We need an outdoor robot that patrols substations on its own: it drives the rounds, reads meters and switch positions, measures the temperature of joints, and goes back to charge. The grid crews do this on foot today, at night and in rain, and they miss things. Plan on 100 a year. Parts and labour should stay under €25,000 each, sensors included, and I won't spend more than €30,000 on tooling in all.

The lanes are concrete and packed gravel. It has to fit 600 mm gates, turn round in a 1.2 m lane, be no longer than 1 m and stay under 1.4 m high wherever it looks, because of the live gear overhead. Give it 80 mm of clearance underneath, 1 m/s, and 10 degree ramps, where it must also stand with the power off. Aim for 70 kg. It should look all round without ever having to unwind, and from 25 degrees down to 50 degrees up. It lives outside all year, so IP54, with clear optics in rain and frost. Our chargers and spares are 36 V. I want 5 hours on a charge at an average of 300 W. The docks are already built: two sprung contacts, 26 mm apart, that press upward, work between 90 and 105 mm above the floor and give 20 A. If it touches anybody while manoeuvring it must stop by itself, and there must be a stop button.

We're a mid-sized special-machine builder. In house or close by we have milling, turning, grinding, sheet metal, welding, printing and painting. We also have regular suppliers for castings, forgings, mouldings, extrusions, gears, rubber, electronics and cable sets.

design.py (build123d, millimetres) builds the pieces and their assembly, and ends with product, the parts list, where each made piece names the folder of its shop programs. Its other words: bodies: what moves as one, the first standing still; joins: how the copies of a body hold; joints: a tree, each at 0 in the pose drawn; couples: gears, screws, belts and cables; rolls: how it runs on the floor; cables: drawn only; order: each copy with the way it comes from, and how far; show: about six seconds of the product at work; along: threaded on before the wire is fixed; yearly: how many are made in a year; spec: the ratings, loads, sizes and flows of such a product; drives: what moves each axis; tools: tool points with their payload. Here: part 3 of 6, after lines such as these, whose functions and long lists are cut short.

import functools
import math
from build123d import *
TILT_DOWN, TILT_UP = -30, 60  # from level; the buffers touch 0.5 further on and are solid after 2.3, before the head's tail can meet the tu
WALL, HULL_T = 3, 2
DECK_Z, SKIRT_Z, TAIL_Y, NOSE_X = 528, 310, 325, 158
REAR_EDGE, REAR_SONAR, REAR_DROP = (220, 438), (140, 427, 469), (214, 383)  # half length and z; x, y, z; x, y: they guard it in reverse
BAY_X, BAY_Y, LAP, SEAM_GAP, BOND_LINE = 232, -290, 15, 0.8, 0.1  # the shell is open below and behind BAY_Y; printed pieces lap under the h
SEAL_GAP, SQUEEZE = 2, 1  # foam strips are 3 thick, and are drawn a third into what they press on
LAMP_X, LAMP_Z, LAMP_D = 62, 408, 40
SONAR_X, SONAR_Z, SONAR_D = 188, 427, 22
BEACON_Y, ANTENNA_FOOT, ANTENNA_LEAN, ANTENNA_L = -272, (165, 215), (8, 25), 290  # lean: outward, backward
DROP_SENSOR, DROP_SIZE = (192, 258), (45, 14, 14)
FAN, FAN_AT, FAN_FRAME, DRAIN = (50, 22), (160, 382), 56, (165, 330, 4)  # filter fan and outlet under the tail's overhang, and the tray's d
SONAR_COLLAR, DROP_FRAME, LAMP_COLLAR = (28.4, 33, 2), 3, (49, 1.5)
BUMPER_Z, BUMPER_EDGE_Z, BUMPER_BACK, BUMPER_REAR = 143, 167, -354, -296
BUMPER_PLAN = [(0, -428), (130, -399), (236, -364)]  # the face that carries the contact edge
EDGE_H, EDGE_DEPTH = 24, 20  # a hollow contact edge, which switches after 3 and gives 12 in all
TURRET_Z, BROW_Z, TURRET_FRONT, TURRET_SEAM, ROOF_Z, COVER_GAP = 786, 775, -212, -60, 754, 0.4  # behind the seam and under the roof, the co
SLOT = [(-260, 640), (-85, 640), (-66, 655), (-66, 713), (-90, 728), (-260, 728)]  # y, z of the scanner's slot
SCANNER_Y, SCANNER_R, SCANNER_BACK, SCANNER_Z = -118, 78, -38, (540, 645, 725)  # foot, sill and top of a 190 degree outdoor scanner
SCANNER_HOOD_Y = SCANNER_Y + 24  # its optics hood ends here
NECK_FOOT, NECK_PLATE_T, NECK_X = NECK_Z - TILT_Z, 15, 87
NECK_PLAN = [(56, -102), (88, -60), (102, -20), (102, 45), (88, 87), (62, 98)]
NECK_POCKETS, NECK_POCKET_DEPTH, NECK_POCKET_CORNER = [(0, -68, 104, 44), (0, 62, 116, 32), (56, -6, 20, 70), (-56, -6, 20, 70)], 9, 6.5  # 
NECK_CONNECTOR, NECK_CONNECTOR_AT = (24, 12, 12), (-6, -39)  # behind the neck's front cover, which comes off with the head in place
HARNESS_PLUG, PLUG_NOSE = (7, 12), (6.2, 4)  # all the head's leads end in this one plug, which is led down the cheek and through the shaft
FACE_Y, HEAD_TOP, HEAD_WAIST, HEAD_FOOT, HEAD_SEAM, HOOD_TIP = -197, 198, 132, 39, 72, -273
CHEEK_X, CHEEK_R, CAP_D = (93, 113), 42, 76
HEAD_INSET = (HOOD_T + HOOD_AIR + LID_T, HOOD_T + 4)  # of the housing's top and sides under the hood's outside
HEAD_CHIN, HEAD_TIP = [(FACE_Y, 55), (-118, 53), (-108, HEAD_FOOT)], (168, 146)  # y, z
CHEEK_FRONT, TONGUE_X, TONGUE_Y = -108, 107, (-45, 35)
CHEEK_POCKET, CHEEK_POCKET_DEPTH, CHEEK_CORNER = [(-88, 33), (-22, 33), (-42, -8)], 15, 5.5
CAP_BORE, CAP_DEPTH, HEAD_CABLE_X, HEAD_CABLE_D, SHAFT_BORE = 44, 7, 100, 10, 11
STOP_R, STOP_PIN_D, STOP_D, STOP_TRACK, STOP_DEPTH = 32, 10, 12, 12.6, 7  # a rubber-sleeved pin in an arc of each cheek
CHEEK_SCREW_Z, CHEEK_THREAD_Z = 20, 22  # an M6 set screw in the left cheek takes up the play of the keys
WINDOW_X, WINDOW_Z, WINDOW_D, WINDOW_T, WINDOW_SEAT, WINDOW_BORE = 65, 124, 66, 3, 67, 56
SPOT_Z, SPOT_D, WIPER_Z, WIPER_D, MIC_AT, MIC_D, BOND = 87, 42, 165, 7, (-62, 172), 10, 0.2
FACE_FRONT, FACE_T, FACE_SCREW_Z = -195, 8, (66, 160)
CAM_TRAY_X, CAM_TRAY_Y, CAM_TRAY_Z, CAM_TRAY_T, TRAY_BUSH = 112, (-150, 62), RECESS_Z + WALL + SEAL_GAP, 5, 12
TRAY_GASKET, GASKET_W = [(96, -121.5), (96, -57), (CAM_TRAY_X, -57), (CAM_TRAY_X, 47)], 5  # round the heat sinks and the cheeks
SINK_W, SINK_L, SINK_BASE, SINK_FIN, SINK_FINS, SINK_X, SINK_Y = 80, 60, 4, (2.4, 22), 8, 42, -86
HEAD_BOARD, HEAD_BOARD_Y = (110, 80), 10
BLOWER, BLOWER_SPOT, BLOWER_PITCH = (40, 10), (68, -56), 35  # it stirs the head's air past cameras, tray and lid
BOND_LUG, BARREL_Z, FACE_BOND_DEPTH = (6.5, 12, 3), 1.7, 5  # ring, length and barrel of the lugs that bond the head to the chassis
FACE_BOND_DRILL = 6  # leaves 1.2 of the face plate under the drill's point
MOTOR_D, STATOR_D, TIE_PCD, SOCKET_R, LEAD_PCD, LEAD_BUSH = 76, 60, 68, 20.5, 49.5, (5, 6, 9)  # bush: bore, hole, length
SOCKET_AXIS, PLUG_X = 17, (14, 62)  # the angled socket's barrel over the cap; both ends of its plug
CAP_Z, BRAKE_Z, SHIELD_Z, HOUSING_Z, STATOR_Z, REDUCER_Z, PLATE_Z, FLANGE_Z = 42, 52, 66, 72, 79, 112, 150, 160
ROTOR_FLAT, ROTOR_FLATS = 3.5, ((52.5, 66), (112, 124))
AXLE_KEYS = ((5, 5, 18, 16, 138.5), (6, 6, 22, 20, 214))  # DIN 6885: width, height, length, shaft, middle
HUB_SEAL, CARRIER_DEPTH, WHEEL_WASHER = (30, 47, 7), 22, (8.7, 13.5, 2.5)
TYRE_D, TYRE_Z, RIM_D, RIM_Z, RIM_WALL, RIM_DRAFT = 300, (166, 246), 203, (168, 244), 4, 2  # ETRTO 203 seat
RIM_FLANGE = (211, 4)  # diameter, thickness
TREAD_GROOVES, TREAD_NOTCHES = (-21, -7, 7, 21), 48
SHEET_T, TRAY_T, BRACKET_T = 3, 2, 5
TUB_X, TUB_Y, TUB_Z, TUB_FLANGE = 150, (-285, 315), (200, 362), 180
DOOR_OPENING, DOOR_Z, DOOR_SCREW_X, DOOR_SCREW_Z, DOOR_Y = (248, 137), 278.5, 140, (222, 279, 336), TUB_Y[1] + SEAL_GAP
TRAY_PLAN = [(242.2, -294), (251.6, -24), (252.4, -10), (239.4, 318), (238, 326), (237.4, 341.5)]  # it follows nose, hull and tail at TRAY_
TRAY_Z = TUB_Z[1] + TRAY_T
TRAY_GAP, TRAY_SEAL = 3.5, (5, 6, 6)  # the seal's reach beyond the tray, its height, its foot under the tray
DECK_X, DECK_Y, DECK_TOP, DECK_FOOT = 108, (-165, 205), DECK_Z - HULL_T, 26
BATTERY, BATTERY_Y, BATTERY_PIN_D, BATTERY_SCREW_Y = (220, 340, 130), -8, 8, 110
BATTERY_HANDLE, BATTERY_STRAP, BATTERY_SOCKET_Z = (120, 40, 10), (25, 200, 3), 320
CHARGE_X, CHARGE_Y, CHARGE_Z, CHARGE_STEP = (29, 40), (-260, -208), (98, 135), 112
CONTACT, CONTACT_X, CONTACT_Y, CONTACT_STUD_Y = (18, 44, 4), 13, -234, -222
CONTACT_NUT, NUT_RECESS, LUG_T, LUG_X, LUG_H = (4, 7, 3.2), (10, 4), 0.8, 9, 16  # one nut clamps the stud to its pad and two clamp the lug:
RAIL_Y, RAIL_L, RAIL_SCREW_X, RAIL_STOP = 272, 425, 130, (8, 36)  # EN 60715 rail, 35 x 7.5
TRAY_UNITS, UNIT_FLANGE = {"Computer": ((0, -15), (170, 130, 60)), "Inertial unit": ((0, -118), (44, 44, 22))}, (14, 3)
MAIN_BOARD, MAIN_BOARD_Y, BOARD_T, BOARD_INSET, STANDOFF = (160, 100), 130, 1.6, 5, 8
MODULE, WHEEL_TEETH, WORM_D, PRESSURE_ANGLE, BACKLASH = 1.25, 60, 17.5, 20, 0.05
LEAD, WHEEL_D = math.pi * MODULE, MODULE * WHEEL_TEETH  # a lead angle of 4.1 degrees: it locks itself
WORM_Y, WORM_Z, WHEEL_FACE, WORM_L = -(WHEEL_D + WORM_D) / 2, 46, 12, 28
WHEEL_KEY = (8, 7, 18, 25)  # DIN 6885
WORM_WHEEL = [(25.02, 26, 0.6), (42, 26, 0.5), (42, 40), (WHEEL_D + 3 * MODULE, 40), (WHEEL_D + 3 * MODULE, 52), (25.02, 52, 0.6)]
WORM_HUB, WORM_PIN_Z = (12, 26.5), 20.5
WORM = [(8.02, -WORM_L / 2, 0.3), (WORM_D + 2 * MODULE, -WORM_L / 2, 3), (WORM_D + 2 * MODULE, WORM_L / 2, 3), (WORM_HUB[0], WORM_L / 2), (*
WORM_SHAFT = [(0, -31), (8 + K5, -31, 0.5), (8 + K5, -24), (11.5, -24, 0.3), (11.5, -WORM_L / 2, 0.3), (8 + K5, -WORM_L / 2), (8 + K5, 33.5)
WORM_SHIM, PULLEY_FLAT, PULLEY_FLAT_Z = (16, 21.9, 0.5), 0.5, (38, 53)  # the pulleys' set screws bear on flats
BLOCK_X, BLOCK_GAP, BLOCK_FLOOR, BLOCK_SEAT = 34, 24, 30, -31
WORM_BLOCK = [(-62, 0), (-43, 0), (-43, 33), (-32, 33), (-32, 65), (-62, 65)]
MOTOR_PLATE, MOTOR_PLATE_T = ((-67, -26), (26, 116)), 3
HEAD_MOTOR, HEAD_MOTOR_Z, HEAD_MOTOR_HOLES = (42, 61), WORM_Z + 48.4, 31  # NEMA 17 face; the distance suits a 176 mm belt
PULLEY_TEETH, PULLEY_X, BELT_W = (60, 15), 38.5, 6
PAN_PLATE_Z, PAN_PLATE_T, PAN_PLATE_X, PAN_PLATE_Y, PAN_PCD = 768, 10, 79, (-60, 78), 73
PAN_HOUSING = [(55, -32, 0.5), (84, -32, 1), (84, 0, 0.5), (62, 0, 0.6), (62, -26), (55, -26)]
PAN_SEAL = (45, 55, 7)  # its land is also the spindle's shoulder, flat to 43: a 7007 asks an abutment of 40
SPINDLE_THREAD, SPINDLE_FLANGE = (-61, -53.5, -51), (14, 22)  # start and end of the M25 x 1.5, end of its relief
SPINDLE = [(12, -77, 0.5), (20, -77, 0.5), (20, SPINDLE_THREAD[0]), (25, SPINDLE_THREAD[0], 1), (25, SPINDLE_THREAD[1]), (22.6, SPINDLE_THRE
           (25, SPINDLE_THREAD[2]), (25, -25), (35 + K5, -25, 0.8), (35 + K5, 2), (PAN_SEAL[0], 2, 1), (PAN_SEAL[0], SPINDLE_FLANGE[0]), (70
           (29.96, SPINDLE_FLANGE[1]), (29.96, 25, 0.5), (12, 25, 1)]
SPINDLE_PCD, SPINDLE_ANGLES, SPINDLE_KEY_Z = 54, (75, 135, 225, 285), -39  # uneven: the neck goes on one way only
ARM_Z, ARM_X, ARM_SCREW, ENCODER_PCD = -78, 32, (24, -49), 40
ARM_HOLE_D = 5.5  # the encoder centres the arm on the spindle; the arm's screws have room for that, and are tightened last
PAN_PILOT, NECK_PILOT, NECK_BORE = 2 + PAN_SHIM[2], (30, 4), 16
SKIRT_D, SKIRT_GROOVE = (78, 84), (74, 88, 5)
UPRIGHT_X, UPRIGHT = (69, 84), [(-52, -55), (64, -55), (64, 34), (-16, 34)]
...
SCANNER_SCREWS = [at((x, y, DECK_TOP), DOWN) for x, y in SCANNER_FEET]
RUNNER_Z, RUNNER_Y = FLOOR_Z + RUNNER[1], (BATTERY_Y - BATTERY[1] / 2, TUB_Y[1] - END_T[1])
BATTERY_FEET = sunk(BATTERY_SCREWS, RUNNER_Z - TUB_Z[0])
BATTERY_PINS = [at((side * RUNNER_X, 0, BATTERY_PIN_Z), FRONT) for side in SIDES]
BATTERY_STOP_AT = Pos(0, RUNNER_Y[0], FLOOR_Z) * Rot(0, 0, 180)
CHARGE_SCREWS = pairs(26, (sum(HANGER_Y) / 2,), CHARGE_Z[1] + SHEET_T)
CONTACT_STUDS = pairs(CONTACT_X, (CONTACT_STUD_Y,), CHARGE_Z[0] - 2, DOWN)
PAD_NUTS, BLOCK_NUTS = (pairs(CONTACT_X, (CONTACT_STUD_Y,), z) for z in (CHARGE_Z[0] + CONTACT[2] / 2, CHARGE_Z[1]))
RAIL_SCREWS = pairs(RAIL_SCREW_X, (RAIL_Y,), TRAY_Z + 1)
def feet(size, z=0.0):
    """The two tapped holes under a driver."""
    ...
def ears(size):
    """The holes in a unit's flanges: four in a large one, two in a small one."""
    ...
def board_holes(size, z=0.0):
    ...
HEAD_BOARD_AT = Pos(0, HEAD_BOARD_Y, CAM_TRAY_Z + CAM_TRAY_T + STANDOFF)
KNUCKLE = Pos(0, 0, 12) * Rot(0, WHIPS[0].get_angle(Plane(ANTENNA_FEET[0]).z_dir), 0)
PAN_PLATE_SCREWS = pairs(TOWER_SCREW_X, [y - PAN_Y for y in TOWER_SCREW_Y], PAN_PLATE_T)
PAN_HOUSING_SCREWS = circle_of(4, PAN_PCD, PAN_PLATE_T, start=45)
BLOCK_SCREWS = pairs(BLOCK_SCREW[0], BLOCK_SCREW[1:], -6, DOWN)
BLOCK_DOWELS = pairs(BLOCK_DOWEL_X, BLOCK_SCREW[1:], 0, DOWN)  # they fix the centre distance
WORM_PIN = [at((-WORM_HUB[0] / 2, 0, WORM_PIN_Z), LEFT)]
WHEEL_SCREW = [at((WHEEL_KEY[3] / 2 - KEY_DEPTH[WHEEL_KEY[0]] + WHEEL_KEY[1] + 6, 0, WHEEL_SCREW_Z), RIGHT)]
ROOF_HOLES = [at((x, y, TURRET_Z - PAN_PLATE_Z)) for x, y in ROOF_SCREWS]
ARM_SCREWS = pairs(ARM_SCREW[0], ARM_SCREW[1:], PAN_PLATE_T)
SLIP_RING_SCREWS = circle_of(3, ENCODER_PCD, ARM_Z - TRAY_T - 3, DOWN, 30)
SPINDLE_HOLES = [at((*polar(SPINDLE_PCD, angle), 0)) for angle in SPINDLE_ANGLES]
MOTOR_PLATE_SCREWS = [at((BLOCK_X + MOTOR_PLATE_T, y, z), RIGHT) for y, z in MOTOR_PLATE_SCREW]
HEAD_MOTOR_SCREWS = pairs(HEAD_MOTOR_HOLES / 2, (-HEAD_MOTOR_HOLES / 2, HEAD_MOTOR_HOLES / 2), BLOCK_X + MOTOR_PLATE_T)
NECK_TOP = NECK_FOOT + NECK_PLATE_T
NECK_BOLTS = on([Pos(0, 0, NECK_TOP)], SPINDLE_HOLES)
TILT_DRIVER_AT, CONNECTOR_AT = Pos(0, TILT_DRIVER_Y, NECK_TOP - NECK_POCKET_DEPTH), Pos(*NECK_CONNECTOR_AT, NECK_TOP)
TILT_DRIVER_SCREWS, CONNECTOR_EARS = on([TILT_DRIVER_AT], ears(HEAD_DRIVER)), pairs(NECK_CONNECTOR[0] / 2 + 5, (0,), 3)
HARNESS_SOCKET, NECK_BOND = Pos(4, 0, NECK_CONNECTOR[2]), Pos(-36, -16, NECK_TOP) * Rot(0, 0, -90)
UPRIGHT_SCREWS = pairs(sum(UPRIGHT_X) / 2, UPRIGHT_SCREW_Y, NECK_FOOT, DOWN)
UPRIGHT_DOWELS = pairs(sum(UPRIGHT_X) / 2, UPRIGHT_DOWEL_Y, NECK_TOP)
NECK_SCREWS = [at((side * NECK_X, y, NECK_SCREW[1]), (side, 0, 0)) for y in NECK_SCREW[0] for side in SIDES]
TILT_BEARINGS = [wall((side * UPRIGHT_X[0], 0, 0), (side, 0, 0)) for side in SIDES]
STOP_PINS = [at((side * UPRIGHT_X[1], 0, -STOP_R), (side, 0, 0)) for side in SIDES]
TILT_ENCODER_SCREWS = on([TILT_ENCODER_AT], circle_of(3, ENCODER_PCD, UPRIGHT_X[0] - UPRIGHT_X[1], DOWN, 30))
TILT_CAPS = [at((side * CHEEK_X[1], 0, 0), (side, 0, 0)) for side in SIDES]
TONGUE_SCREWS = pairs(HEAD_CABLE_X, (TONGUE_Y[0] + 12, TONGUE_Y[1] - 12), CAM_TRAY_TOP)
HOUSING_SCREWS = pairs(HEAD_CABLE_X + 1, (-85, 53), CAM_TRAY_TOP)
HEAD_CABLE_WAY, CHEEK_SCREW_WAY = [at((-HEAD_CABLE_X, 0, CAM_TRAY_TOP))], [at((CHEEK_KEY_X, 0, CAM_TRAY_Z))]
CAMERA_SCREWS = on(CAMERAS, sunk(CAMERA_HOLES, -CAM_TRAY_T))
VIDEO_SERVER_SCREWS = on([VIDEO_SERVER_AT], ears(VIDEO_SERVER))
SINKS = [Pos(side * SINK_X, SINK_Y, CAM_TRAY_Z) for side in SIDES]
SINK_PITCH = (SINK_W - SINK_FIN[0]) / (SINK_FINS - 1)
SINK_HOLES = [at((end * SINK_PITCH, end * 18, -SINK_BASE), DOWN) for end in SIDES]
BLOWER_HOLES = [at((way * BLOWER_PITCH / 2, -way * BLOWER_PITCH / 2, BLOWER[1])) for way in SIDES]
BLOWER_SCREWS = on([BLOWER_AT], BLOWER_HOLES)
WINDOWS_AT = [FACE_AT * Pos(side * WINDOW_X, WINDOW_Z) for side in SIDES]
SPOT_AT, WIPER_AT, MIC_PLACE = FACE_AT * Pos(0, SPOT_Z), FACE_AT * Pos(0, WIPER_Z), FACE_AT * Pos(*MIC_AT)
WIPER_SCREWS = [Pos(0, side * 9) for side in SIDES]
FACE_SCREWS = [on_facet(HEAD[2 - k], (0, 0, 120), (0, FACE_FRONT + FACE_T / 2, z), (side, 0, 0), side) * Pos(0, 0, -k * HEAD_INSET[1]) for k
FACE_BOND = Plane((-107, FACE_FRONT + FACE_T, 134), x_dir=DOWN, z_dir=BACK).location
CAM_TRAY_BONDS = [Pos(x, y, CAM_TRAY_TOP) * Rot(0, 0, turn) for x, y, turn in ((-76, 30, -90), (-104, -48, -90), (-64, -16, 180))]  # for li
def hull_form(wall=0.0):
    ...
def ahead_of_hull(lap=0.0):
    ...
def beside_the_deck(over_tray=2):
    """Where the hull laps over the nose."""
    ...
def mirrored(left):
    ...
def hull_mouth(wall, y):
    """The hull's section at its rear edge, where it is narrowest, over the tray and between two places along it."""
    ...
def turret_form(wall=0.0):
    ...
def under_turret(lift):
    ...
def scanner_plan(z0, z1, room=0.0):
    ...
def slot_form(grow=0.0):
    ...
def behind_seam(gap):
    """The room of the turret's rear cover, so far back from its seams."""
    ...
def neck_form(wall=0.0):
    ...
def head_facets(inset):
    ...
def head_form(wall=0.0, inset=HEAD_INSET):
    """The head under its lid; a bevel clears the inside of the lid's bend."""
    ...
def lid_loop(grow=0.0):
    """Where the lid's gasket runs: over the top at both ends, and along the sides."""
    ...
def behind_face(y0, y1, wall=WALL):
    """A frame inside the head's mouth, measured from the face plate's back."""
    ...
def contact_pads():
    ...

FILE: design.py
@functools.cache
def make_charge_block():
    """The pale block under the nose: it insulates the two contacts that meet the dock's springs."""
    with BuildPart() as block:
        add(slab(CHARGE_X[1], CHARGE_Y, (CHARGE_STEP, CHARGE_Z[1])))
        add(slab(CHARGE_X[0], CHARGE_Y, (CHARGE_Z[0], CHARGE_STEP)))
        extrude(contact_pads(), amount=CONTACT[2] / 2, mode=Mode.SUBTRACT)
        holes(CONTACT_STUDS, CLEAR[4], 50)
        holes(behind(PAD_NUTS, 0), *NUT_RECESS)
        tapped(sunk(CHARGE_SCREWS, SHEET_T), 5, 15)
    return block.part


def contact_blank():
    with BuildPart() as contact:
        with BuildSketch():
            with Locations((0, CONTACT_Y - CONTACT_STUD_Y)):
                RectangleRounded(*CONTACT[:2], 4)
        extrude(amount=CONTACT[2])
    return contact.part


@functools.cache
def make_charge_contact():
    with BuildPart() as contact:
        add(contact_blank())
        countersunk([at((0, 0, 0), DOWN)], 4, CONTACT[2])
    return contact.part


def board(size):
    with BuildPart() as card:
        with BuildSketch():
            RectangleRounded(*size, 3)
        extrude(amount=BOARD_T)
        holes(board_holes(size, BOARD_T), 3.2, BOARD_T)
    return card.part


@functools.cache
def make_main_board():
    return board(MAIN_BOARD)


@functools.cache
def make_head_board():
    return board(HEAD_BOARD)


# ==== Worm drive
def tooth_gap(s):
    """The room that the worm's thread rolls out of the wheel, in a plane s off the middle."""
    slope, pitch_r, wheel_r, rise = math.tan(math.radians(PRESSURE_ANGLE)), WORM_D / 2, WHEEL_D / 2, LEAD / math.tau
    deepest, outermost = math.sqrt((pitch_r + 1.5 * MODULE) ** 2 - s**2), pitch_r - 1.5 * MODULE

    def flank(u, side):
        """The wheel's point that meets the thread u from the worm's axis."""
        r = math.hypot(u, s)
        x = side * (LEAD / 4 + BACKLASH / 2 - (r - pitch_r) * slope) + rise * math.atan2(s, u)
        contact = (u - pitch_r) / (side * slope * u / r + rise * s / r**2)
        return Vector(contact, WORM_Y + u).rotate(Axis.Z, math.degrees((x - contact) / wheel_r))

    left, right = ([flank(u, side) for u in (deepest, (deepest + outermost) / 2, outermost)] for side in SIDES)
    with BuildSketch(Plane.XY.offset(WORM_Z + s)) as gap:
        with BuildLine():
            ThreePointArc(*left)
            Polyline(left[2], left[2] * 1.03, right[2] * 1.03, right[2])
            ThreePointArc(*right[::-1])
            Line(right[0], left[0])
        make_face()
    return gap.sketch


@functools.cache
def make_worm_wheel():
    """Throated, so that it wraps the worm and touches it along lines."""
    with BuildPart() as gap:
        loft([tooth_gap(k * (WHEEL_FACE + 0.4) / 6) for k in range(-3, 4)])
    with BuildPart() as wheel:
        add(turned(WORM_WHEEL))
        with Locations((0, 0, WORM_Z)):
            Torus(-WORM_Y, WORM_D / 2 - MODULE, mode=Mode.SUBTRACT)
        with PolarLocations(0, WHEEL_TEETH, 180 / WHEEL_TEETH):
            add(gap.part, mode=Mode.SUBTRACT)
        add(hub_keyway(WHEEL_KEY, 0, 60), mode=Mode.SUBTRACT)
        holes(WHEEL_SCREW, 5, 6)
    return wheel.part


WORM_ROOT = WORM_D / 2 - 1.25 * MODULE
WORM_GAP = LEAD / 2 - 2.5 * MODULE * math.tan(math.radians(PRESSURE_ANGLE))  # the groove's width at its root


@functools.cache
def make_worm():
    """One start, right hand."""
    outer = WORM_D / 2 + MODULE + 0.2
    wide = WORM_GAP / 2 + (outer - WORM_ROOT) * math.tan(math.radians(PRESSURE_ANGLE))
    with BuildPart() as turn:
        with BuildSketch(Plane.XZ):
            Polygon((WORM_ROOT, -WORM_GAP / 2), (outer, -wide), (outer, wide), (WORM_ROOT, WORM_GAP / 2), align=None)
        sweep(path=Edge.make_helix(LEAD, LEAD, WORM_D / 2), is_frenet=True)
    with BuildPart() as worm:
        add(turned(WORM), rotation=(0, 0, 90))
        for k in range(-5, 5):
            add(Pos(0, 0, k * LEAD) * turn.part, mode=Mode.SUBTRACT, clean=False)
        add(WORM_PIN[0] * ring(0, 3, -WORM_HUB[0] - 1, 1), mode=Mode.SUBTRACT, clean=False)
    return worm.part


@functools.cache
def make_worm_shaft():
    with BuildPart() as shaft:
        add(turned(WORM_SHAFT))
        add(shaft_flat(B608[0], PULLEY_FLAT_Z), mode=Mode.SUBTRACT)
        holes(WORM_PIN, 3 - TIGHT, WORM_HUB[0])
    return shaft.part


@functools.cache
def make_worm_block():
    mouth = [at((BLOCK_X, WORM_Y, WORM_Z), RIGHT)]
    with BuildPart() as block:
        add(across(WORM_BLOCK, BLOCK_X))
        add(slab(BLOCK_GAP, (-70, 0), (BLOCK_FLOOR, 70)), mode=Mode.SUBTRACT)
        seat(mouth, B608[1] - TIGHT / 2, BLOCK_X - BLOCK_SEAT)
        holes(mouth, 18, 2 * BLOCK_X)
        tapped(sunk(BLOCK_SCREWS, 6), 5, 12)
        dowel_holes(BLOCK_DOWELS, 4 + TIGHT, 9)
        tapped(sunk(MOTOR_PLATE_SCREWS, MOTOR_PLATE_T), 3, 7)
    return block.part


def motor_plate_blank():
    (y0, y1), (z0, z1) = MOTOR_PLATE
    with BuildPart() as plate:
        with BuildSketch(Plane.YZ.offset(BLOCK_X)):
            with Locations(((y0 + y1) / 2, (z0 + z1) / 2)):
                RectangleRounded(y1 - y0, z1 - z0, 3)
            with Locations((WORM_Y, WORM_Z)):
                Circle(9, mode=Mode.SUBTRACT)
            with Locations((WORM_Y, HEAD_MOTOR_Z)):
                SlotCenterToCenter(2, 22.6, rotation=90, mode=Mode.SUBTRACT)
                with GridLocations(HEAD_MOTOR_HOLES, HEAD_MOTOR_HOLES, 2, 2):
                    SlotCenterToCenter(2, CLEAR[3], rotation=90, mode=Mode.SUBTRACT)
        extrude(amount=MOTOR_PLATE_T)
    return plate.part


@functools.cache
def make_motor_plate():
    """It holds the worm's outer bearing in, and its slots tension the belt."""
    with BuildPart() as plate:
        add(motor_plate_blank())
        countersunk(MOTOR_PLATE_SCREWS, 3, MOTOR_PLATE_T)
    return plate.part


# ==== Pan
PAN_BLOCK_SCREWS = sunk(on([FLIP], BLOCK_SCREWS), 6 - PAN_PLATE_T)
PAN_BLOCK_DOWELS = behind(on([FLIP], BLOCK_DOWELS), 0)


def pan_plate_blank():
    with BuildPart() as plate:
        with BuildSketch():
            with Locations((0, sum(PAN_PLATE_Y) / 2)):
                RectangleRounded(2 * PAN_PLATE_X, PAN_PLATE_Y[1] - PAN_PLATE_Y[0], 6)
        extrude(amount=PAN_PLATE_T)
    return plate.part


@functools.cache
def make_pan_plate():
    with BuildPart() as plate:
        add(pan_plate_blank())
        seat([at((0, 0, PAN_PLATE_T))], PAN_SEAL[1], PAN_PLATE_T)
        seat([at((0, 0, 0), DOWN)], B7007[1], PAN_PILOT)  # pilot on the upper bearing
        holes(PAN_PLATE_SCREWS + PAN_HOUSING_SCREWS, CLEAR[5], PAN_PLATE_T)
        holes(ARM_SCREWS, ARM_HOLE_D, PAN_PLATE_T)
        holes(ROOF_HOLES, 4, 20)
        counterbored(PAN_BLOCK_SCREWS, 5, 4, PAN_PLATE_T)
        holes(PAN_BLOCK_DOWELS, 4 - TIGHT, PAN_PLATE_T)
    return plate.part


@functools.cache
def make_pan_housing():
    with BuildPart() as housing:
        add(turned(PAN_HOUSING))
        tapped(sunk(PAN_HOUSING_SCREWS, PAN_PLATE_T), 5, 12)
    return housing.part


@functools.cache
def make_pan_spindle():
    with BuildPart() as spindle:
        add(turned(SPINDLE))
        keyway(WHEEL_KEY, SPINDLE_KEY_Z)
        holes(up_by(SPINDLE_HOLES, SPINDLE_FLANGE[1]), 6, SPINDLE_FLANGE[1] - SPINDLE_FLANGE[0])
    return spindle.part


@functools.cache
def make_slip_ring_arm():
    h, y = TRAY_T / 2, PAN_PLATE_Y[0] + 2
    with BuildPart() as arm:
        add(bent([(ARM_SCREW[1] + 6.5, -h), (y, -h), (y, ARM_Z - h), (24.5, ARM_Z - h)], TRAY_T, Plane.YZ, -ARM_X, ARM_X))
        holes([at((0, 0, ARM_Z))], 23, TRAY_T)
        holes(sunk(SLIP_RING_SCREWS, 3), CLEAR[3], TRAY_T)
        holes(sunk(ARM_SCREWS, PAN_PLATE_T), CLINCH[4][0], TRAY_T)
    return arm.part


# ==== Neck
def neck_plate_blank():
    return upright(both_sides(NECK_PLAN), NECK_FOOT, NECK_TOP)


def neck_pockets():
    with BuildSketch(Plane.XY.offset(NECK_TOP)) as pockets:
        for x, y, *size in NECK_POCKETS:
            with Locations((x, y)):
                RectangleRounded(*size, NECK_POCKET_CORNER)
    return pockets.sketch


@functools.cache
def make_neck_plate():
    under = [at((0, 0, NECK_FOOT), DOWN)]
    with BuildPart() as plate:
        add(neck_plate_blank())
        add(ring(*SKIRT_GROOVE[:2], NECK_FOOT, NECK_FOOT + SKIRT_GROOVE[2]), mode=Mode.SUBTRACT)
        seat(under, *NECK_PILOT)
        holes(under, NECK_BORE, NECK_PLATE_T)
        counterbored(NECK_BOLTS, 6, 6.5, NECK_PLATE_T)
        counterbored(UPRIGHT_SCREWS, 5, 6, NECK_PLATE_T)
        holes(UPRIGHT_DOWELS, 4 + TIGHT, NECK_PLATE_T)
        extrude(neck_pockets(), amount=-NECK_POCKET_DEPTH, mode=Mode.SUBTRACT)
        holes(TILT_DRIVER_SCREWS, 4, NECK_PLATE_T)
        tapped(on([CONNECTOR_AT], sunk(CONNECTOR_EARS, 3)) + [NECK_BOND], 3, 6)
    return plate.part


def of_side(places, side):
    return [place for place in places if place.position.X * side > 0]


TILT_BLOCK_SCREWS = sunk(on([TILT_MOUNT], BLOCK_SCREWS), 6 - 15)
TILT_BLOCK_DOWELS = behind(on([TILT_MOUNT], BLOCK_DOWELS), 0)


def upright_blank(side):
    return across(UPRIGHT if side > 0 else [*UPRIGHT[:2], *UPRIGHT_BEVEL, UPRIGHT[3]], *sorted(side * x for x in UPRIGHT_X))


def neck_upright(side):
    """The left one carries the worm drive, the right one the encoder."""
    t, outside = UPRIGHT_X[1] - UPRIGHT_X[0], sunk(of_side(TILT_BEARINGS, side), UPRIGHT_X[0] - UPRIGHT_X[1])
    with BuildPart() as post:
        add(upright_blank(side))
        seat(behind(outside, t), B6804[1] - TIGHT, B6804[2])
        seat(outside, TILT_SEAL[1], t)
        holes(of_side(STOP_PINS, side), STOP_PIN_D - PIN_TIGHT, t)
        holes(sunk(of_side(NECK_SCREWS, side), WALL), 4, t)
        tapped(sunk(of_side(UPRIGHT_SCREWS, side), NECK_PLATE_T), 5, 13)
        dowel_holes(behind(of_side(UPRIGHT_DOWELS, side), 0), 4 - TIGHT, 10)
        if side > 0:
            counterbored(TILT_BLOCK_SCREWS, 5, 9, t)
            holes(TILT_BLOCK_DOWELS, 4 - TIGHT, t)
        else:
            counterbored(TILT_ENCODER_SCREWS, 3, 5, t)
    return post.part


@functools.cache
def make_left_upright():
    return neck_upright(1)


@functools.cache
def make_right_upright():
    return neck_upright(-1)


@functools.cache
def make_tilt_shaft():
    """Its right half is hollow: the head's harness comes down the cheek into the cross hole, is steered through the shaft's open end, and is drawn out of the slot."""
    with BuildPart() as shaft:
        add(turned(TILT_SHAFT))
        keyway(WHEEL_KEY, WHEEL_KEY_X)
        for side in SIDES:
            keyway(CHEEK_KEYWAY, side * CHEEK_KEYWAY_X)
        with BuildSketch(Plane((0, 0, SHAFT_SLOT[0]), x_dir=UP, z_dir=RIGHT)):
            SlotOverall(SHAFT_SLOT[1], HEAD_CABLE_D)
        extrude(amount=15, mode=Mode.SUBTRACT)
        holes([at((-10, 0, -HEAD_CABLE_X), LEFT)], HEAD_CABLE_D, 10)
    return shaft.part


# ==== Head
def tangent_from(point, side):
    """Where a line from a point touches the cheek's round foot."""
    reach = math.hypot(*point)
    return polar(2 * CHEEK_R, math.degrees(math.atan2(point[1], point[0]) + side * math.acos(CHEEK_R / reach)))


def cheek_blank():
    x0, x1 = CHEEK_X
    front, rear = (CHEEK_FRONT, HEAD_FOOT), (HEAD_SEAM, HEAD_FOOT)
    with BuildPart() as cheek:
        with BuildSketch(Plane.YZ.offset(x0)) as outline:
            with BuildLine():
                Polyline(tangent_from(rear, -1), rear, (TONGUE_Y[1], HEAD_FOOT), (TONGUE_Y[1], CAM_TRAY_Z), (TONGUE_Y[0], CAM_TRAY_Z), (TONGUE_Y[0], HEAD_FOOT), front, tangent_from(front, 1))
                RadiusArc(tangent_from(front, 1), tangent_from(rear, -1), -CHEEK_R)
            make_face()
            fillet([v for v in outline.vertices() if v.X in TONGUE_Y and v.Y < CAM_TRAY_Z - 1], CHEEK_CORNER)
            fillet([v for v in outline.vertices() if v.X in (CHEEK_FRONT, HEAD_SEAM)], 1)
        extrude(amount=x1 - x0, dir=RIGHT)
    return cheek.part


def cheek_pocket():
    with BuildSketch(Plane.YZ.offset(CHEEK_X[0])) as pocket:
        Polygon(*CHEEK_POCKET, align=None)
        fillet(pocket.vertices(), CHEEK_CORNER)
    return pocket.sketch


STOP_ARC = [polar(2 * STOP_R, angle - 90) for angle in (TILT_DOWN, (TILT_DOWN + TILT_UP) / 2, TILT_UP)]


def stop_track():
    with BuildSketch(Plane.YZ.offset(CHEEK_X[0])) as track:
        SlotArc(Edge.make_three_point_arc(*STOP_ARC), STOP_TRACK)
    return track.sketch


@functools.cache
def plain_cheek():
    x0, x1 = CHEEK_X
    with BuildPart() as cheek:
        add(cheek_blank())
        add(slab((TONGUE_X, x1), (-150, 150), (HEAD_FOOT, 100)), mode=Mode.SUBTRACT)
        extrude(cheek_pocket(), amount=CHEEK_POCKET_DEPTH, dir=RIGHT, mode=Mode.SUBTRACT)
        extrude(stop_track(), amount=STOP_DEPTH, dir=RIGHT, mode=Mode.SUBTRACT)
        seat(TILT_CAPS[:1], CAP_BORE, CAP_DEPTH)
        seat(behind(TILT_CAPS[:1], x1 - x0), HUB_BORE, x1 - x0)
        add(Rot(0, 90, 0) * hub_keyway(CHEEK_KEY, x0, x1), mode=Mode.SUBTRACT)
        tapped(sunk(of_side(TONGUE_SCREWS, 1), CAM_TRAY_T), 5, 13)
    return cheek.part


@functools.cache
def make_left_cheek():
    with BuildPart() as cheek:
        add(plain_cheek())
        holes(CHEEK_SCREW_WAY, CLEAR[6], CAM_TRAY_Z - CHEEK_THREAD_Z)
        holes(CHEEK_SCREW_WAY, 6, CAM_TRAY_Z)
    return cheek.part


@functools.cache
def make_right_cheek():
    with BuildPart() as cheek:
        add(plain_cheek())
        mirror(about=Plane.YZ, mode=Mode.REPLACE)
        holes(sunk(HEAD_CABLE_WAY, CAM_TRAY_T), HEAD_CABLE_D, CAM_TRAY_Z)
    return cheek.part


@functools.cache
def make_tilt_cap():
    return turned(TILT_CAP)


def camera_tray_blank():
    with BuildPart() as tray:
        with BuildSketch(Plane.XY.offset(CAM_TRAY_Z)):
            with Locations((0, sum(CAM_TRAY_Y) / 2)):
                RectangleRounded(2 * CAM_TRAY_X, CAM_TRAY_Y[1] - CAM_TRAY_Y[0], 4)
        extrude(amount=CAM_TRAY_T)
        holes(TONGUE_SCREWS, CLEAR[5], CAM_TRAY_T)
        holes(HOUSING_SCREWS + up_by(CHEEK_SCREW_WAY, CAM_TRAY_T), 5, CAM_TRAY_T)  # the last lets a key reach the cheek's set screw
    return tray.part


TRAY_THREADS = sunk(on(SINKS, SINK_HOLES), SINK_BASE) + behind(on([HEAD_BOARD_AT], board_holes(HEAD_BOARD, -STANDOFF)) + sunk(BLOWER_SCREWS, BLOWER[1]) + CAM_TRAY_BONDS, CAM_TRAY_T)


@functools.cache
def make_camera_tray():
    with BuildPart() as tray:
        add(camera_tray_blank())
        holes(HEAD_CABLE_WAY, TRAY_BUSH, CAM_TRAY_T)
        countersunk(CAMERA_SCREWS, 4, CAM_TRAY_T)
        holes(TRAY_THREADS, 3, CAM_TRAY_T)
        holes(sunk(VIDEO_SERVER_SCREWS, UNIT_FLANGE[1]), 4, CAM_TRAY_T)
    return tray.part


def sink_section():
    """x, z of the finned profile."""
    (thick, high), out = SINK_FIN, [(SINK_W / 2, 0), (-SINK_W / 2, 0)]
    for k in range(SINK_FINS):
        x = -SINK_W / 2 + k * SINK_PITCH
        out += [(x, -SINK_BASE), (x, -SINK_BASE - high), (x + thick, -SINK_BASE - high), (x + thick, -SINK_BASE)]
    return out[:2] + out[3:-1]


@functools.cache
def make_heat_sink():
    with BuildPart() as sink:
        with BuildSketch(Plane.XZ):
            Polygon(*sink_section(), align=None)
        extrude(amount=SINK_L / 2, both=True)
        holes(SINK_HOLES, CLEAR[3], SINK_BASE)
    return sink.part


def face_plate_blank():
    """It fills the housing's mouth."""
    return faceted(slab(150, (FACE_FRONT, FACE_FRONT + FACE_T), (HEAD_CHIN[0][1] + WALL + 0.2, 220)), head_facets(HEAD_INSET), (0, 0, 120), WALL + 0.1)

@functools.cache
def make_face_plate():
    with BuildPart() as face:
        add(face_plate_blank())
        holes(WINDOWS_AT, WINDOW_SEAT, WINDOW_T)
        holes(WINDOWS_AT, WINDOW_BORE, FACE_T)
        for place, d in ((SPOT_AT, SPOT_D), (WIPER_AT, WIPER_D), (MIC_PLACE, MIC_D)):
            holes([place], d + BOND, FACE_T)
        countersunk(on([WIPER_AT], WIPER_SCREWS), 3, FACE_T)
        tapped(sunk(FACE_SCREWS, WALL + 0.1), 3, 8)
        holes([FACE_BOND], 3, FACE_BOND_DEPTH)
        holes([FACE_BOND], 3 - PITCH[3], FACE_BOND_DRILL)
    return face.part


# ==== Bought parts, to their catalogue sizes
def socketed(body, across_flats, top, depth):
    with BuildPart() as screw:
        add(body)
        with BuildSketch(Plane.XY.offset(top)):
            RegularPolygon(across_flats / 2, 6, major_radius=False)
        extrude(amount=-depth, mode=Mode.SUBTRACT)
    return screw.part


@functools.cache
def make_cap_screw(d, length):
    head, key = {2: (3.8, 1.5), 3: (5.5, 2.5), 4: (7, 3), 5: (8.5, 4), 6: (10, 5), 8: (13, 6)}[d]
    return socketed(turned([(0, -length), (d, -length, 0.1 * d), (d, 0), (head, 0), (head, d, 0.1 * d), (0, d)]), key, d, d / 2)


@functools.cache
def make_button_screw(d, length):
    head, key = {3: (5.7, 2), 4: (7.6, 2.5), 5: (9.5, 3), 6: (10.5, 4)}[d]
    return socketed(turned([(0, -length), (d, -length, 0.1 * d), (d, 0), (head, 0), (head, 0.1 * d), (0.75 * head, 0.38 * d), (0.8 * d, 0.55 * d), (0, 0.55 * d)]), key, 0.55 * d, 0.33 * d)


@functools.cache
def make_countersunk_screw(d, length):
    return socketed(turned([(0, -length), (d, -length, 0.1 * d), (d, -0.62 * d), (2.24 * d, 0), (0, 0)]), {3: 2, 4: 2.5, 6: 4}[d], 0, 0.4 * d)


@functools.cache
def make_set_screw(d, length):
    return socketed(turned([(0, -length), (d, -length, 0.15 * d), (d, 0), (0, 0)]), d / 2, 0, 0.55 * d)


@functools.cache
def make_nut(d, across_flats, height, collar=0.0):
    with BuildPart() as nut:
        with BuildSketch():
            RegularPolygon(across_flats / 2, 6, major_radius=False)
        extrude(amount=height)
        if collar:
            Cylinder(across_flats / 2 - 0.6, height + collar, align=BASE)
        Hole(d / 2)
    return nut.part


@functools.cache
def make_clinch_nut(d):
    shank, body, height = CLINCH[d]
    return turned([(d, -0.9), (shank, -0.9), (shank, 0), (body, 0), (body, height), (d, height)])


@functools.cache
def make_ring(bore, d, width, edge=0.0):
    """Washers, spacers, seals, bearing rings, dowels and discs."""
    return ring(bore, d, 0, width, edge)


@functools.cache
def make_pull_dowel():
    return turned([(0, 0), (4, 0, 0.4), (4, 16, 0.2), (2.5, 16), (2.5, 11), (0, 11)])


@functools.cache
def make_shaft_seal(bore, d, width):
    """As sold: its jacket is oversize, and its lip undersize."""
    return turned([(bore + 1, 0), (d + 0.2, 0, 0.5), (d + 0.2, width, 0.5), (bore + 1, width), (bore + 1, width - 1), (bore - 0.6, width - 2), (bore + 1, width - 3)])


@functools.cache
def make_o_ring(bore, cord):
    with BuildPart() as seal:
        Torus((bore + cord) / 2, cord / 2)
    return seal.part


@functools.cache
def make_bush(bore, hole, length):
    return turned([(bore, -length), (hole - 0.05, -length), (hole - 0.05, 0), (hole + 1, 0), (hole + 1, 1), (bore, 1)])


@functools.cache
def make_insert():
    return ring(*INSERT[:2], -INSERT[2], 0)


def inner_ring(bore, d, width):
    return make_ring(bore, bore + 0.32 * (d - bore), width)


def outer_ring(bore, d, width):
    """With the balls and shields."""
    return make_ring(bore + 0.32 * (d - bore) + 0.55, d, width, 0.3)


@functools.cache
def make_circlip(bore, d, t):
    with BuildPart() as clip:
        add(ring(bore, d, 0, t))
        add(slab((-d, 0), (-d / 14, d / 14), (0, t)), mode=Mode.SUBTRACT)
    return clip.part


@functools.cache
def make_key(width, height, length):
    with BuildPart() as key:
        with BuildSketch():
            SlotOverall(length, width)
        extrude(amount=height)
    return key.part


@functools.cache
def make_square_key(width, height, length):
    with BuildPart() as key:
        Box(length, width, height, align=BASE)
    return key.part


@functools.cache
def make_lock_nut():
    """KM5, M25 x 1.5."""
    with BuildPart() as nut:
        add(ring(25, 38, 0, 7, 0.5))
        with PolarLocations(19, 4):
            Box(4, 5, 20, mode=Mode.SUBTRACT)
    return nut.part


@functools.cache
def make_gland():
    with BuildPart() as gland:
        add(turned([(7, -8), (12, -8), (12, 5.5), (16.7, 5.5), (16.7, 16), (12, 22), (7, 22)]))
        add(make_nut(7, 15, 3.5))
    return gland.part


@functools.cache
def make_large_gland():
    with BuildPart() as gland:
        add(turned([(10, -8), (16, -8), (16, 0), (15.2, 0), (15.2, 5.5), (21.2, 5.5), (21.2, 19), (15.2, 25), (10, 25)]))
        add(make_nut(10, 19, 3.5))
    return gland.part


@functools.cache
def make_motor_socket():
    """Its elbow swivels after the thread is tight."""
    with BuildPart() as socket:
        add(turned([(11, -7), (16, -7), (16, 0), (19, 0), (19, SOCKET_AXIS + 10, 3), (0, SOCKET_AXIS + 10), (0, 0), (11, 0)]))
        add(make_nut(11, 20, 4))
        add(at((0, 0, SOCKET_AXIS), RIGHT) * ring(0, 17, 0, PLUG_X[0] + 12, 0.5))
    return socket.part


@functools.cache
def make_motor_plug():
    z0, z1 = PLUG_X
    return turned([(17, z0), (21.6, z0, 0.5), (21.6, z0 + 18, 0.5), (18.6, z0 + 18), (18.6, z1, 3), (0, z1), (0, z0 + 12), (17, z0 + 12)])


@functools.cache
def make_grommet(hole, bore, t):
    return turned([(bore, -t - 1.5), (hole + 1.6, -t - 1.5, 0.6), (hole + 1.6, -t), (hole, -t), (hole, 0), (hole + 4, 0), (hole + 4, 1.5, 0.8), (bore, 1.5)])


@functools.cache
def make_standoff(d, across_flats, height, stud):
    with BuildPart() as pillar:
        add(make_nut(d, across_flats, height))
        add(ring(0, d + 0.2, 0, 1.5))
        add(ring(0, d, -stud, 0))
    return pillar.part


def with_flat(body):
    """A hub on a flat of the rotor shaft."""
    box = body.bounding_box()
    with BuildPart() as hub:
        add(body)
        add(slab((ROTOR_FLAT, 4.5), (-2.5, 2.5), (box.min.Z, box.max.Z)))
    return hub.part


@functools.cache
def make_stator():
    """Twelve wound teeth in a laminated ring."""
    with BuildPart() as stator:
        add(ring(34.6, STATOR_D, STATOR_Z, STATOR_Z + 23, 0.6))
        with PolarLocations(22, 12, 15):
            with Locations((0, 0, STATOR_Z)):
                Box(10, 1.5, 23, align=BASE, mode=Mode.SUBTRACT)
    return stator.part


@functools.cache
def make_rotor():
    return ring(13.04, 33.6, STATOR_Z + 1, STATOR_Z + 22, 0.4)


@functools.cache
def make_brake():
    with BuildPart() as brake:
        add(turned([(10, BRAKE_Z), (42, BRAKE_Z, 0.5), (42, SHIELD_Z), (21, SHIELD_Z), (21, BRAKE_Z + 5.5), (10, BRAKE_Z + 5.5)]))
        holes(BRAKE_SCREWS, CLEAR[3], 14)
        holes(sunk(SENSOR_SCREWS, 2), 2, 5)
    return brake.part


@functools.cache
def make_brake_hub():
    return with_flat(ring(8, 20, BRAKE_Z + 6, SHIELD_Z - 0.5))


@functools.cache
def make_motor_encoder():
    with BuildPart() as encoder:
        add(turned([(0, BRAKE_Z - 5), (13, BRAKE_Z - 5), (13, BRAKE_Z - 2), (24, BRAKE_Z - 2), (24, BRAKE_Z), (9, BRAKE_Z), (9, BRAKE_Z - 3.5), (0, BRAKE_Z - 3.5)]))
        holes(SENSOR_SCREWS, CLEAR[2], 2)
    return encoder.part


@functools.cache
def make_reducer_case():
    z0, z1 = REDUCER_Z, PLATE_Z
    with BuildPart() as case:
        add(turned([(17, z0 + 2.5), (50, z0 + 2.5), (50, z0, 0.6), (MOTOR_D, z0, 0.5), (MOTOR_D, z1, 0.5), (56, z1, 0.6), (56, z1 - 3), (31, z1 - 3), (31, z1 - 5.8), (41, z1 - 5.8), (41, z0 + 14.5), (17, z0 + 14.5)]))
        holes(TIE_SCREWS, CLEAR[4], 60)
    return case.part


@functools.cache
def make_reducer_sun():
    return with_flat(ring(8, 16, REDUCER_Z + 2.5, REDUCER_Z + 14.5))


@functools.cache
def make_reducer_carrier():
    with BuildPart() as carrier:
        add([ring(0, 40, REDUCER_Z + 14.7, PLATE_Z - 6), ring(0, 30, PLATE_Z - 6, PLATE_Z - 3)])
        holes([at((0, 0, PLATE_Z))], AXLE_KEYS[0][3], CARRIER_DEPTH)
        add(hub_keyway(AXLE_KEYS[0], PLATE_Z - CARRIER_DEPTH, PLATE_Z), mode=Mode.SUBTRACT)
    return carrier.part


@functools.cache
def make_tyre():
    """Its bore is 197 as sold: it is warmed, stretched over a flange and bonded to the bare seat with polyurethane glue, and is drawn 0.3 into that seat."""
    (z0, z1), middle = TYRE_Z, sum(TYRE_Z) / 2
    grooves = [p for g in TREAD_GROOVES for p in ((TYRE_D, middle + g - 1.5), (TYRE_D - 6, middle + g - 1), (TYRE_D - 6, middle + g + 1), (TYRE_D, middle + g + 1.5))]
    bead = lambda face, edge, way: [(RIM_D - 0.6, edge + way * RIM_FLANGE[1]), (RIM_FLANGE[0] + 1, edge + way * RIM_FLANGE[1]), (RIM_FLANGE[0] + 1, face, 2)]
    with BuildPart() as tyre:
        with BuildSketch(Plane.XZ) as section:
            Polygon(*broken([*bead(z0, RIM_Z[0], 1), (TYRE_D, z0), *grooves, (TYRE_D, z1), *bead(z1, RIM_Z[1], -1)[::-1]]), align=None)
            fillet([v for v in section.vertices() if v.X > TYRE_D / 2 - 1 and abs(v.Y - middle) > 35], 10)
        revolve(axis=Axis.Z)
        with PolarLocations(TYRE_D / 2, TREAD_NOTCHES, 180 / TREAD_NOTCHES):
            with Locations(Pos(-1, 0, z0 + 2) * Rot(0, -30, 0), Pos(-1, 0, z1 - 2) * Rot(0, 30, 0)):
                Box(14, 4, 34, mode=Mode.SUBTRACT)
    return tyre.part


@functools.cache
def make_battery():
    """It slides in on the runners, between the guides and with its two pins into the stop, and is screwed down from under the tub."""
    (w, length, high), (grip_w, grip_l, grip_t), back = BATTERY, BATTERY_HANDLE, BATTERY_Y + BATTERY[1] / 2
    with BuildPart() as pack:
        with Locations((0, BATTERY_Y, RUNNER_Z)):
            Box(w, length, high, align=BASE)
        fillet(pack.edges().filter_by(Axis.Z), 8)
        with BuildSketch(Plane((0, back, RUNNER_Z + high / 2))):  # the handle that draws it out
            RectangleRounded(grip_w, 2 * grip_l, 2 * grip_t)
            RectangleRounded(grip_w - 2 * grip_t, 2 * (grip_l - grip_t), grip_t, mode=Mode.SUBTRACT)
        extrude(amount=grip_t / 2, both=True)
        with Locations((0, BATTERY_Y, RUNNER_Z + high)):  # the strap that carries it, lying flat
            Box(*BATTERY_STRAP, align=BASE)
        add([BATTERY_STOP_AT * pin * turned([(0, -16), (BATTERY_PIN_D, -16, 3), (BATTERY_PIN_D, 0), (0, 0)]) for pin in BATTERY_PINS])
        with Locations(*(at((x, back, BATTERY_SOCKET_Z), BACK) for x in (-60, 0))):  # power and signal sockets
            Cylinder(11, 10, align=BASE)
        holes(BATTERY_FEET, 6, 12)
    return pack.part


@functools.cache
def make_lug():
    """A ring with an upright barrel."""
    with BuildPart() as lug:
        with BuildSketch():
            SlotCenterPoint((LUG_X / 2, 0), (0, 0), 8)
            Circle(2.15, mode=Mode.SUBTRACT)
        extrude(amount=LUG_T)
        with Locations((LUG_X, 0, 0)):
            Cylinder(2.75, LUG_H, align=BASE)
    return lug.part


@functools.cache
def make_bond_lug():
    """Its ring's teeth bite through paint and anodising; they aren't drawn."""
    d, length, barrel = BOND_LUG
    with BuildPart() as lug:
        with BuildSketch():
            Circle(d / 2)
            Rectangle(length - 1, barrel - 1, align=(Align.MIN, Align.CENTER))
            Circle(1.6, mode=Mode.SUBTRACT)
        extrude(amount=LUG_T)
        add(at((0, 0, BARREL_Z), RIGHT) * ring(0, barrel, length / 2, length))
    return lug.part


@functools.cache
def make_terminal_boot():
    """It covers stud, nuts and lug, and grips the lug's barrel."""
    with BuildPart() as boot:
        for width, top, mode in ((13, 12, Mode.ADD), (10, 10, Mode.SUBTRACT)):
            with BuildSketch(Plane.XY.offset(-CONTACT_NUT[2])):
                SlotCenterPoint((LUG_X / 2, 0), (0, 0), width)
            extrude(amount=CONTACT_NUT[2] + top, mode=mode)
        with Locations((LUG_X, 0, 10)):
            Cylinder(4, LUG_H - 6, align=BASE)
            Cylinder(2.6, LUG_H - 6, align=BASE, mode=Mode.SUBTRACT)
    return boot.part


@functools.cache
def make_unit(size, fins=0, flanged=False):
    """A boxed electronic unit, with flanges or tapped feet; its sockets are the strips on top."""
    w, length, high = size
    with BuildPart() as unit:
        Box(*size, align=BASE)
        fillet(unit.edges().filter_by(Axis.Z), 3)
        if fins:
            with Locations((0, 0, high)):
                with GridLocations((w - 20) / fins, 1, fins, 1):
                    Box(5, length - 50, 16, mode=Mode.SUBTRACT)
        with Locations((0, length / 2 - 10, high), (0, 10 - length / 2, high)):
            Box(w - 16, 12, 4, align=BASE)
        if flanged:
            Box(w + 2 * UNIT_FLANGE[0], length - 8, UNIT_FLANGE[1], align=BASE)
            holes(ears(size), CLEAR[4], UNIT_FLANGE[1])
        else:
            holes(feet(size), 4, 8)
    return unit.part


@functools.cache
def make_neck_connector():
    with BuildPart() as block:
        Box(*NECK_CONNECTOR, align=BASE)
        Box(NECK_CONNECTOR[0] + 18, NECK_CONNECTOR[1], 3, align=BASE)
        holes(CONNECTOR_EARS, CLEAR[3], 3)
        add(HARNESS_SOCKET * make_harness_plug(), mode=Mode.SUBTRACT)
    return block.part


@functools.cache
def make_harness_plug():
    """A bead on its nose latches in the socket."""
    (d, length), (nose, deep) = HARNESS_PLUG, PLUG_NOSE
    return turned([(0, -deep), (nose, -deep), (d, 1 - deep), (d, 1.5 - deep), (nose, 1.5 - deep), (nose, 0), (d, 0), (d, length - deep), (0, length - deep)])


@functools.cache
def make_blower():
    """It draws air in on top, and blows it out toward -x."""
    side, high = BLOWER
    with BuildPart() as blower:
        Box(side, side, high, align=BASE)
        fillet(blower.edges().filter_by(Axis.Z), 2)
        holes([at((0, 0, high))], 26, high - 1)
        add(slab((-side, 0), (-12, 12), (1, high - 1)), mode=Mode.SUBTRACT)
        Cylinder(9, high - 1, align=BASE)
        holes(BLOWER_HOLES, 3.2, high)
    return blower.part


@functools.cache
def make_rail():
    with BuildPart() as rail:
        add(across([(-17.5, 7.5), (-17.5, 6.5), (-13.5, 6.5), (-13.5, 0), (13.5, 0), (13.5, 6.5), (17.5, 6.5), (17.5, 7.5), (12.5, 7.5), (12.5, 1), (-12.5, 1), (-12.5, 7.5)], RAIL_L / 2))
        holes(on([Pos(0, -RAIL_Y, -TRAY_Z)], RAIL_SCREWS), 5, 1)
    return rail.part


@functools.cache
def make_rail_unit(width, height):
    with BuildPart() as unit:
        add(across([(-35, 4), (35, 4), (35, height - 18), (22, height - 18), (22, height), (-22, height), (-22, height - 18), (-35, height - 18)], width / 2))
        add([slab(width, (-17.5, 17.5), (6.5, 7.5)), slab(width, (-15.5, 15.5), (0, 7))], mode=Mode.SUBTRACT)
    return unit.part


@functools.cache
def make_scanner():
    foot, sill, top = SCANNER_Z
    with BuildPart() as scanner:
        add(scanner_plan(foot, top))
        chamfer(scanner.edges().group_by(Axis.Z)[-1], 1)
        add(slab(100, (-250, SCANNER_HOOD_Y), (sill, top - 5)), mode=Mode.SUBTRACT)
        holes(sunk(SCANNER_SCREWS, foot - DECK_TOP), 6, 12)
    return scanner.part


@functools.cache
def make_scanner_window():
    """Its optics hood, which widens upward."""
    foot, sill, top = SCANNER_Z
    with BuildPart() as hood:
        with Locations((0, SCANNER_Y, sill)):
            Cone(SCANNER_R - 6, SCANNER_R - 1, top - 5 - sill, align=BASE)
        add(slab(100, (SCANNER_HOOD_Y, 0), (sill, top)), mode=Mode.SUBTRACT)
    return hood.part


@functools.cache
def make_sonar():
    return turned([(0, -22), (SONAR_D, -22, 0.8), (SONAR_D, 0), (28, 0), (28, 2, 0.8), (18, 2), (18, 1), (0, 1)])


@functools.cache
def make_headlamp():
    return turned([(0, -24), (LAMP_D, -24, 2), (LAMP_D, LAMP_COLLAR[1] - 0.2), (44, LAMP_COLLAR[1] - 0.2), (44, 6, 1.5), (38, 6), (38, 2), (0, 2)])


@functools.cache
def make_lens(d, rim, crown):
    with BuildPart() as lens:
        with BuildSketch(Plane.XZ):
            with BuildLine():
                Polyline((0, rim + crown), (0, 0), (d / 2, 0), (d / 2, rim))
                TangentArc((0, rim + crown), (d / 2, rim), tangent=(1, 0))
            make_face()
        revolve(axis=Axis.Z)
    return lens.part


@functools.cache
def make_beacon():
    return turned([(0, -22), (22, -22, 1), (22, 0), (56, 0), (56, 7), (0, 7)])


@functools.cache
def make_drop_sensor():
    with BuildPart() as sensor:
        with Locations((0, 0, 1)):
            Box(*DROP_SIZE, align=HANGING)
    return sensor.part


@functools.cache
def make_stop_button():
    return turned([(0, -40), (22, -40, 1), (22, 0), (30, 0), (30, 8), (20, 8), (20, 16), (40, 16), (40, 26, 4), (0, 26)])


@functools.cache
def make_main_switch():
    with BuildPart() as switch:
        add(turned([(0, -36), (22, -36, 1), (22, 0), (30, 0), (30, 4, 1), (0, 4)]))
        Box(5, 22, 11, align=BASE)
    return switch.part


@functools.cache
def make_antenna_base():
    with BuildPart() as base:
        add(turned([(0, -18), (16, -18, 1), (16, 0), (26, 0), (26, 3, 1), (18, 3), (18, 12), (0, 12)]))
        with Locations(KNUCKLE):
            Sphere(11)
            Cylinder(13, 50, align=BASE)
    return base.part


@functools.cache
def make_antenna_whip():
    return turned([(0, 50), (16, 50), (11, ANTENNA_L - 12, 2), (0, ANTENNA_L - 12)])


@functools.cache
def make_contact_edge():
    line = [(-x, y) for x, y in BUMPER_PLAN[:0:-1]] + BUMPER_PLAN
    with BuildPart() as edge:
        add(upright(line + [(x, y - EDGE_DEPTH) for x, y in line[::-1]], BUMPER_Z - 2, BUMPER_Z - 2 + EDGE_H))
    return edge.part


@functools.cache
def make_rear_contact_edge():
    with BuildPart() as edge:
        Box(2 * REAR_EDGE[0], EDGE_H, EDGE_DEPTH, align=BASE)
        fillet(edge.edges().filter_by(Axis.X).group_by(Axis.Z)[-1], 4)
    return edge.part


@functools.cache
def make_push_button():
    return turned([(0, -36), (22, -36, 1), (22, 0), (30, 0), (30, 8, 1), (23, 8), (23, 7), (0, 7)])


@functools.cache
def make_filter(depth):
    """A louvred frame with its mat, which snaps into the panel; the deep one holds the fan."""
    with BuildPart() as frame:
        with BuildSketch():
            RectangleRounded(FAN[0], FAN[0], 2)
        extrude(amount=-depth)
        Box(FAN_FRAME, FAN_FRAME, 4, align=BASE)
        add(across(both_sides([(FAN[0] / 2, -WALL - 3), (FAN[0] / 2 + 0.8, -WALL)]), 6))
        holes([HOME], FAN[0] - 3, depth)
        with GridLocations(1, 5.5, 1, 8):
            Box(FAN[0] - 8, 3, 4, align=BASE, mode=Mode.SUBTRACT)
    return frame.part


@functools.cache
def make_vent():
    with BuildPart() as vent:
        add(turned([(6, -8), (12, -8), (12, 0), (15, 0), (15, 7, 1.5), (0, 7), (0, 3), (6, 3)]))
        add(make_nut(6, 17, 3))
    return vent.part


# ---- Foam strips, as they are laid
def strip(room, *less):
    with BuildPart() as foam:
        add(room)
        add(list(less), mode=Mode.SUBTRACT)
    return foam.part


@functools.cache
def make_tray_seal():
    (reach, high, foot), plan = TRAY_SEAL, both_sides(TRAY_PLAN)
    return strip(upright(plan, TRAY_Z - high, TRAY_Z, reach), upright(plan, TUB_Z[1], TRAY_Z), upright(plan, TRAY_Z - high, TRAY_Z, -foot))


@functools.cache
def make_door_gasket():
    with BuildPart() as gasket:
        with BuildSketch():
            RectangleRounded(*(size + 4 + 2 * GASKET_W for size in DOOR_OPENING), 7 + GASKET_W)
            RectangleRounded(*(size + 4 for size in DOOR_OPENING), 7, mode=Mode.SUBTRACT)
        extrude(amount=-SEAL_GAP - SQUEEZE)
    return gasket.part


@functools.cache
def make_left_hull_gasket():
    """Its foot is turned in under the end of the tongue, and its head stops the seam under the turret."""
    room = strip(hull_form(HULL_T - SQUEEZE) & beside_the_deck(0) & ahead_of_hull(LAP - 4), ahead_of_hull())
    with BuildPart() as gasket:
        add(strip(room, hull_form(HULL_T + SEAL_GAP), ahead_of_hull(LAP - 4 - GASKET_W) - turret_form()))
        add(strip(room, hull_form(HULL_T + SEAL_GAP + WALL), beside_the_deck()))
    return gasket.part


@functools.cache
def make_right_hull_gasket():
    return mirrored(make_left_hull_gasket())


@functools.cache
def make_turret_foot_gasket(y):
    return strip(turret_form() & under_turret(SEAL_GAP) & slab(200, y, (400, 600)), turret_form(WALL), under_turret(-SQUEEZE))


@functools.cache
def make_turret_seam_gasket():
    return strip(turret_form(WALL + 1) & behind_seam(-SQUEEZE), behind_seam(SEAL_GAP), turret_form(WALL + 1 + GASKET_W), under_turret(SEAL_GAP))


@functools.cache
def make_turret_brow_gasket():
    return strip(turret_form(WALL + 1) & slab(200, (TURRET_SEAM - SQUEEZE, TURRET_SEAM + SEAL_GAP), (ROOF_Z + WALL, 800)), turret_form(WALL + 1 + GASKET_W))


@functools.cache
def make_tail_gasket():
    y = (TAIL_Y - 2 - GASKET_W, TAIL_Y - 2)
    return strip(hull_mouth(HULL_T - SQUEEZE, y), hull_mouth(HULL_T + SEAL_GAP, y))


@functools.cache
def make_scanner_gasket():
    foot, sill, top = SCANNER_Z
    return strip(scanner_plan(foot, SLOT[-1][1], SEAL_GAP) & slot_form(WALL), slot_form(), scanner_plan(foot, top - SQUEEZE, -SQUEEZE))


@functools.cache
def make_neck_foot_gasket():
    return strip(Pos(0, 0, -SQUEEZE) * (neck_form() & slab(100, (-120, 120), (NECK_TOP, NECK_TOP + SEAL_GAP + SQUEEZE))), Pos(0, 0, -SQUEEZE) * neck_form(WALL))


@functools.cache
def make_neck_seam_gasket():
    return strip(neck_form() & slab(100, (-SEAL_GAP / 2, SEAL_GAP / 2 + SQUEEZE), (TILT_SEAL[1] / 2, 100)), neck_form(WALL))


@functools.cache
def make_lid_gasket():
    return strip(head_form(-SQUEEZE) & lid_loop(), head_form(SEAL_GAP))


@functools.cache
def make_face_gasket():
    return behind_face(-SQUEEZE, SEAL_GAP)


@functools.cache
def make_camera_tray_gasket():
    z = (CAM_TRAY_Z - SEAL_GAP, CAM_TRAY_Z + SQUEEZE)
    return strip(upright(both_sides(TRAY_GASKET), *z), upright(both_sides(TRAY_GASKET), *z, -GASKET_W))


@functools.cache
def make_head_motor():
    side, length = HEAD_MOTOR
    with BuildPart() as motor:
        with Locations((0, 0, BLOCK_X)):
            Box(side, side, length, align=HANGING)
        chamfer(motor.edges().filter_by(Axis.Z), 3)
        add(ring(0, 22, BLOCK_X, BLOCK_X + 2))
        holes([at((0, 0, BLOCK_X + 2))], 5.4, 20)
        holes(sunk(HEAD_MOTOR_SCREWS, MOTOR_PLATE_T), 3, 6)
    return motor.part


@functools.cache
def make_head_motor_shaft():
    with BuildPart() as shaft:
        add(ring(0, 5, BLOCK_X - 17, PULLEY_FLAT_Z[1], 0.3))
        add(shaft_flat(5, PULLEY_FLAT_Z), mode=Mode.SUBTRACT)
    return shaft.part


def pulley_d(teeth):
    return 2 * teeth / math.pi - 0.5  # GT2


@functools.cache
def make_pulley(teeth, bore, hub):
    z, d = PULLEY_X, pulley_d(teeth)
    with BuildPart() as pulley:
        add(turned([(bore, z), (hub, z), (hub, z + 5.5), (d + 4, z + 5.5), (d + 4, z + 6.3), (d, z + 6.3), (d, z + 13.2), (d + 4, z + 13.2), (d + 4, z + 14), (bore, z + 14)]))
        holes([at((-hub / 2, 0, z + 2.8), LEFT)], 3, hub / 2)
    return pulley.part


@functools.cache
def make_belt():
    def loop(grow):
        (big, small), span = (pulley_d(teeth) / 2 + grow for teeth in PULLEY_TEETH), HEAD_MOTOR_Z - WORM_Z
        lean = math.degrees(math.asin((big - small) / span))
        low, high = Vector(*polar(2 * big, lean)), Vector(*polar(2 * small, lean)) + Vector(0, span)
        with BuildSketch() as inside:
            Circle(big)
            with Locations((0, span)):
                Circle(small)
            Polygon(low, high, (-high.X, high.Y), (-low.X, low.Y), align=None)
        return inside.sketch

    with BuildPart() as belt:
        with BuildSketch(Plane.XY.offset(PULLEY_X + 6.75)):
            add(loop(1.2))
            add(loop(0), mode=Mode.SUBTRACT)
        extrude(amount=BELT_W)
    return belt.part


@functools.cache
def make_axis_encoder():
    with BuildPart() as encoder:
        add(ring(33, 48, 0, 10, 0.5))
        holes(circle_of(3, ENCODER_PCD, 0, DOWN, 30), 3, 8)
    return encoder.part
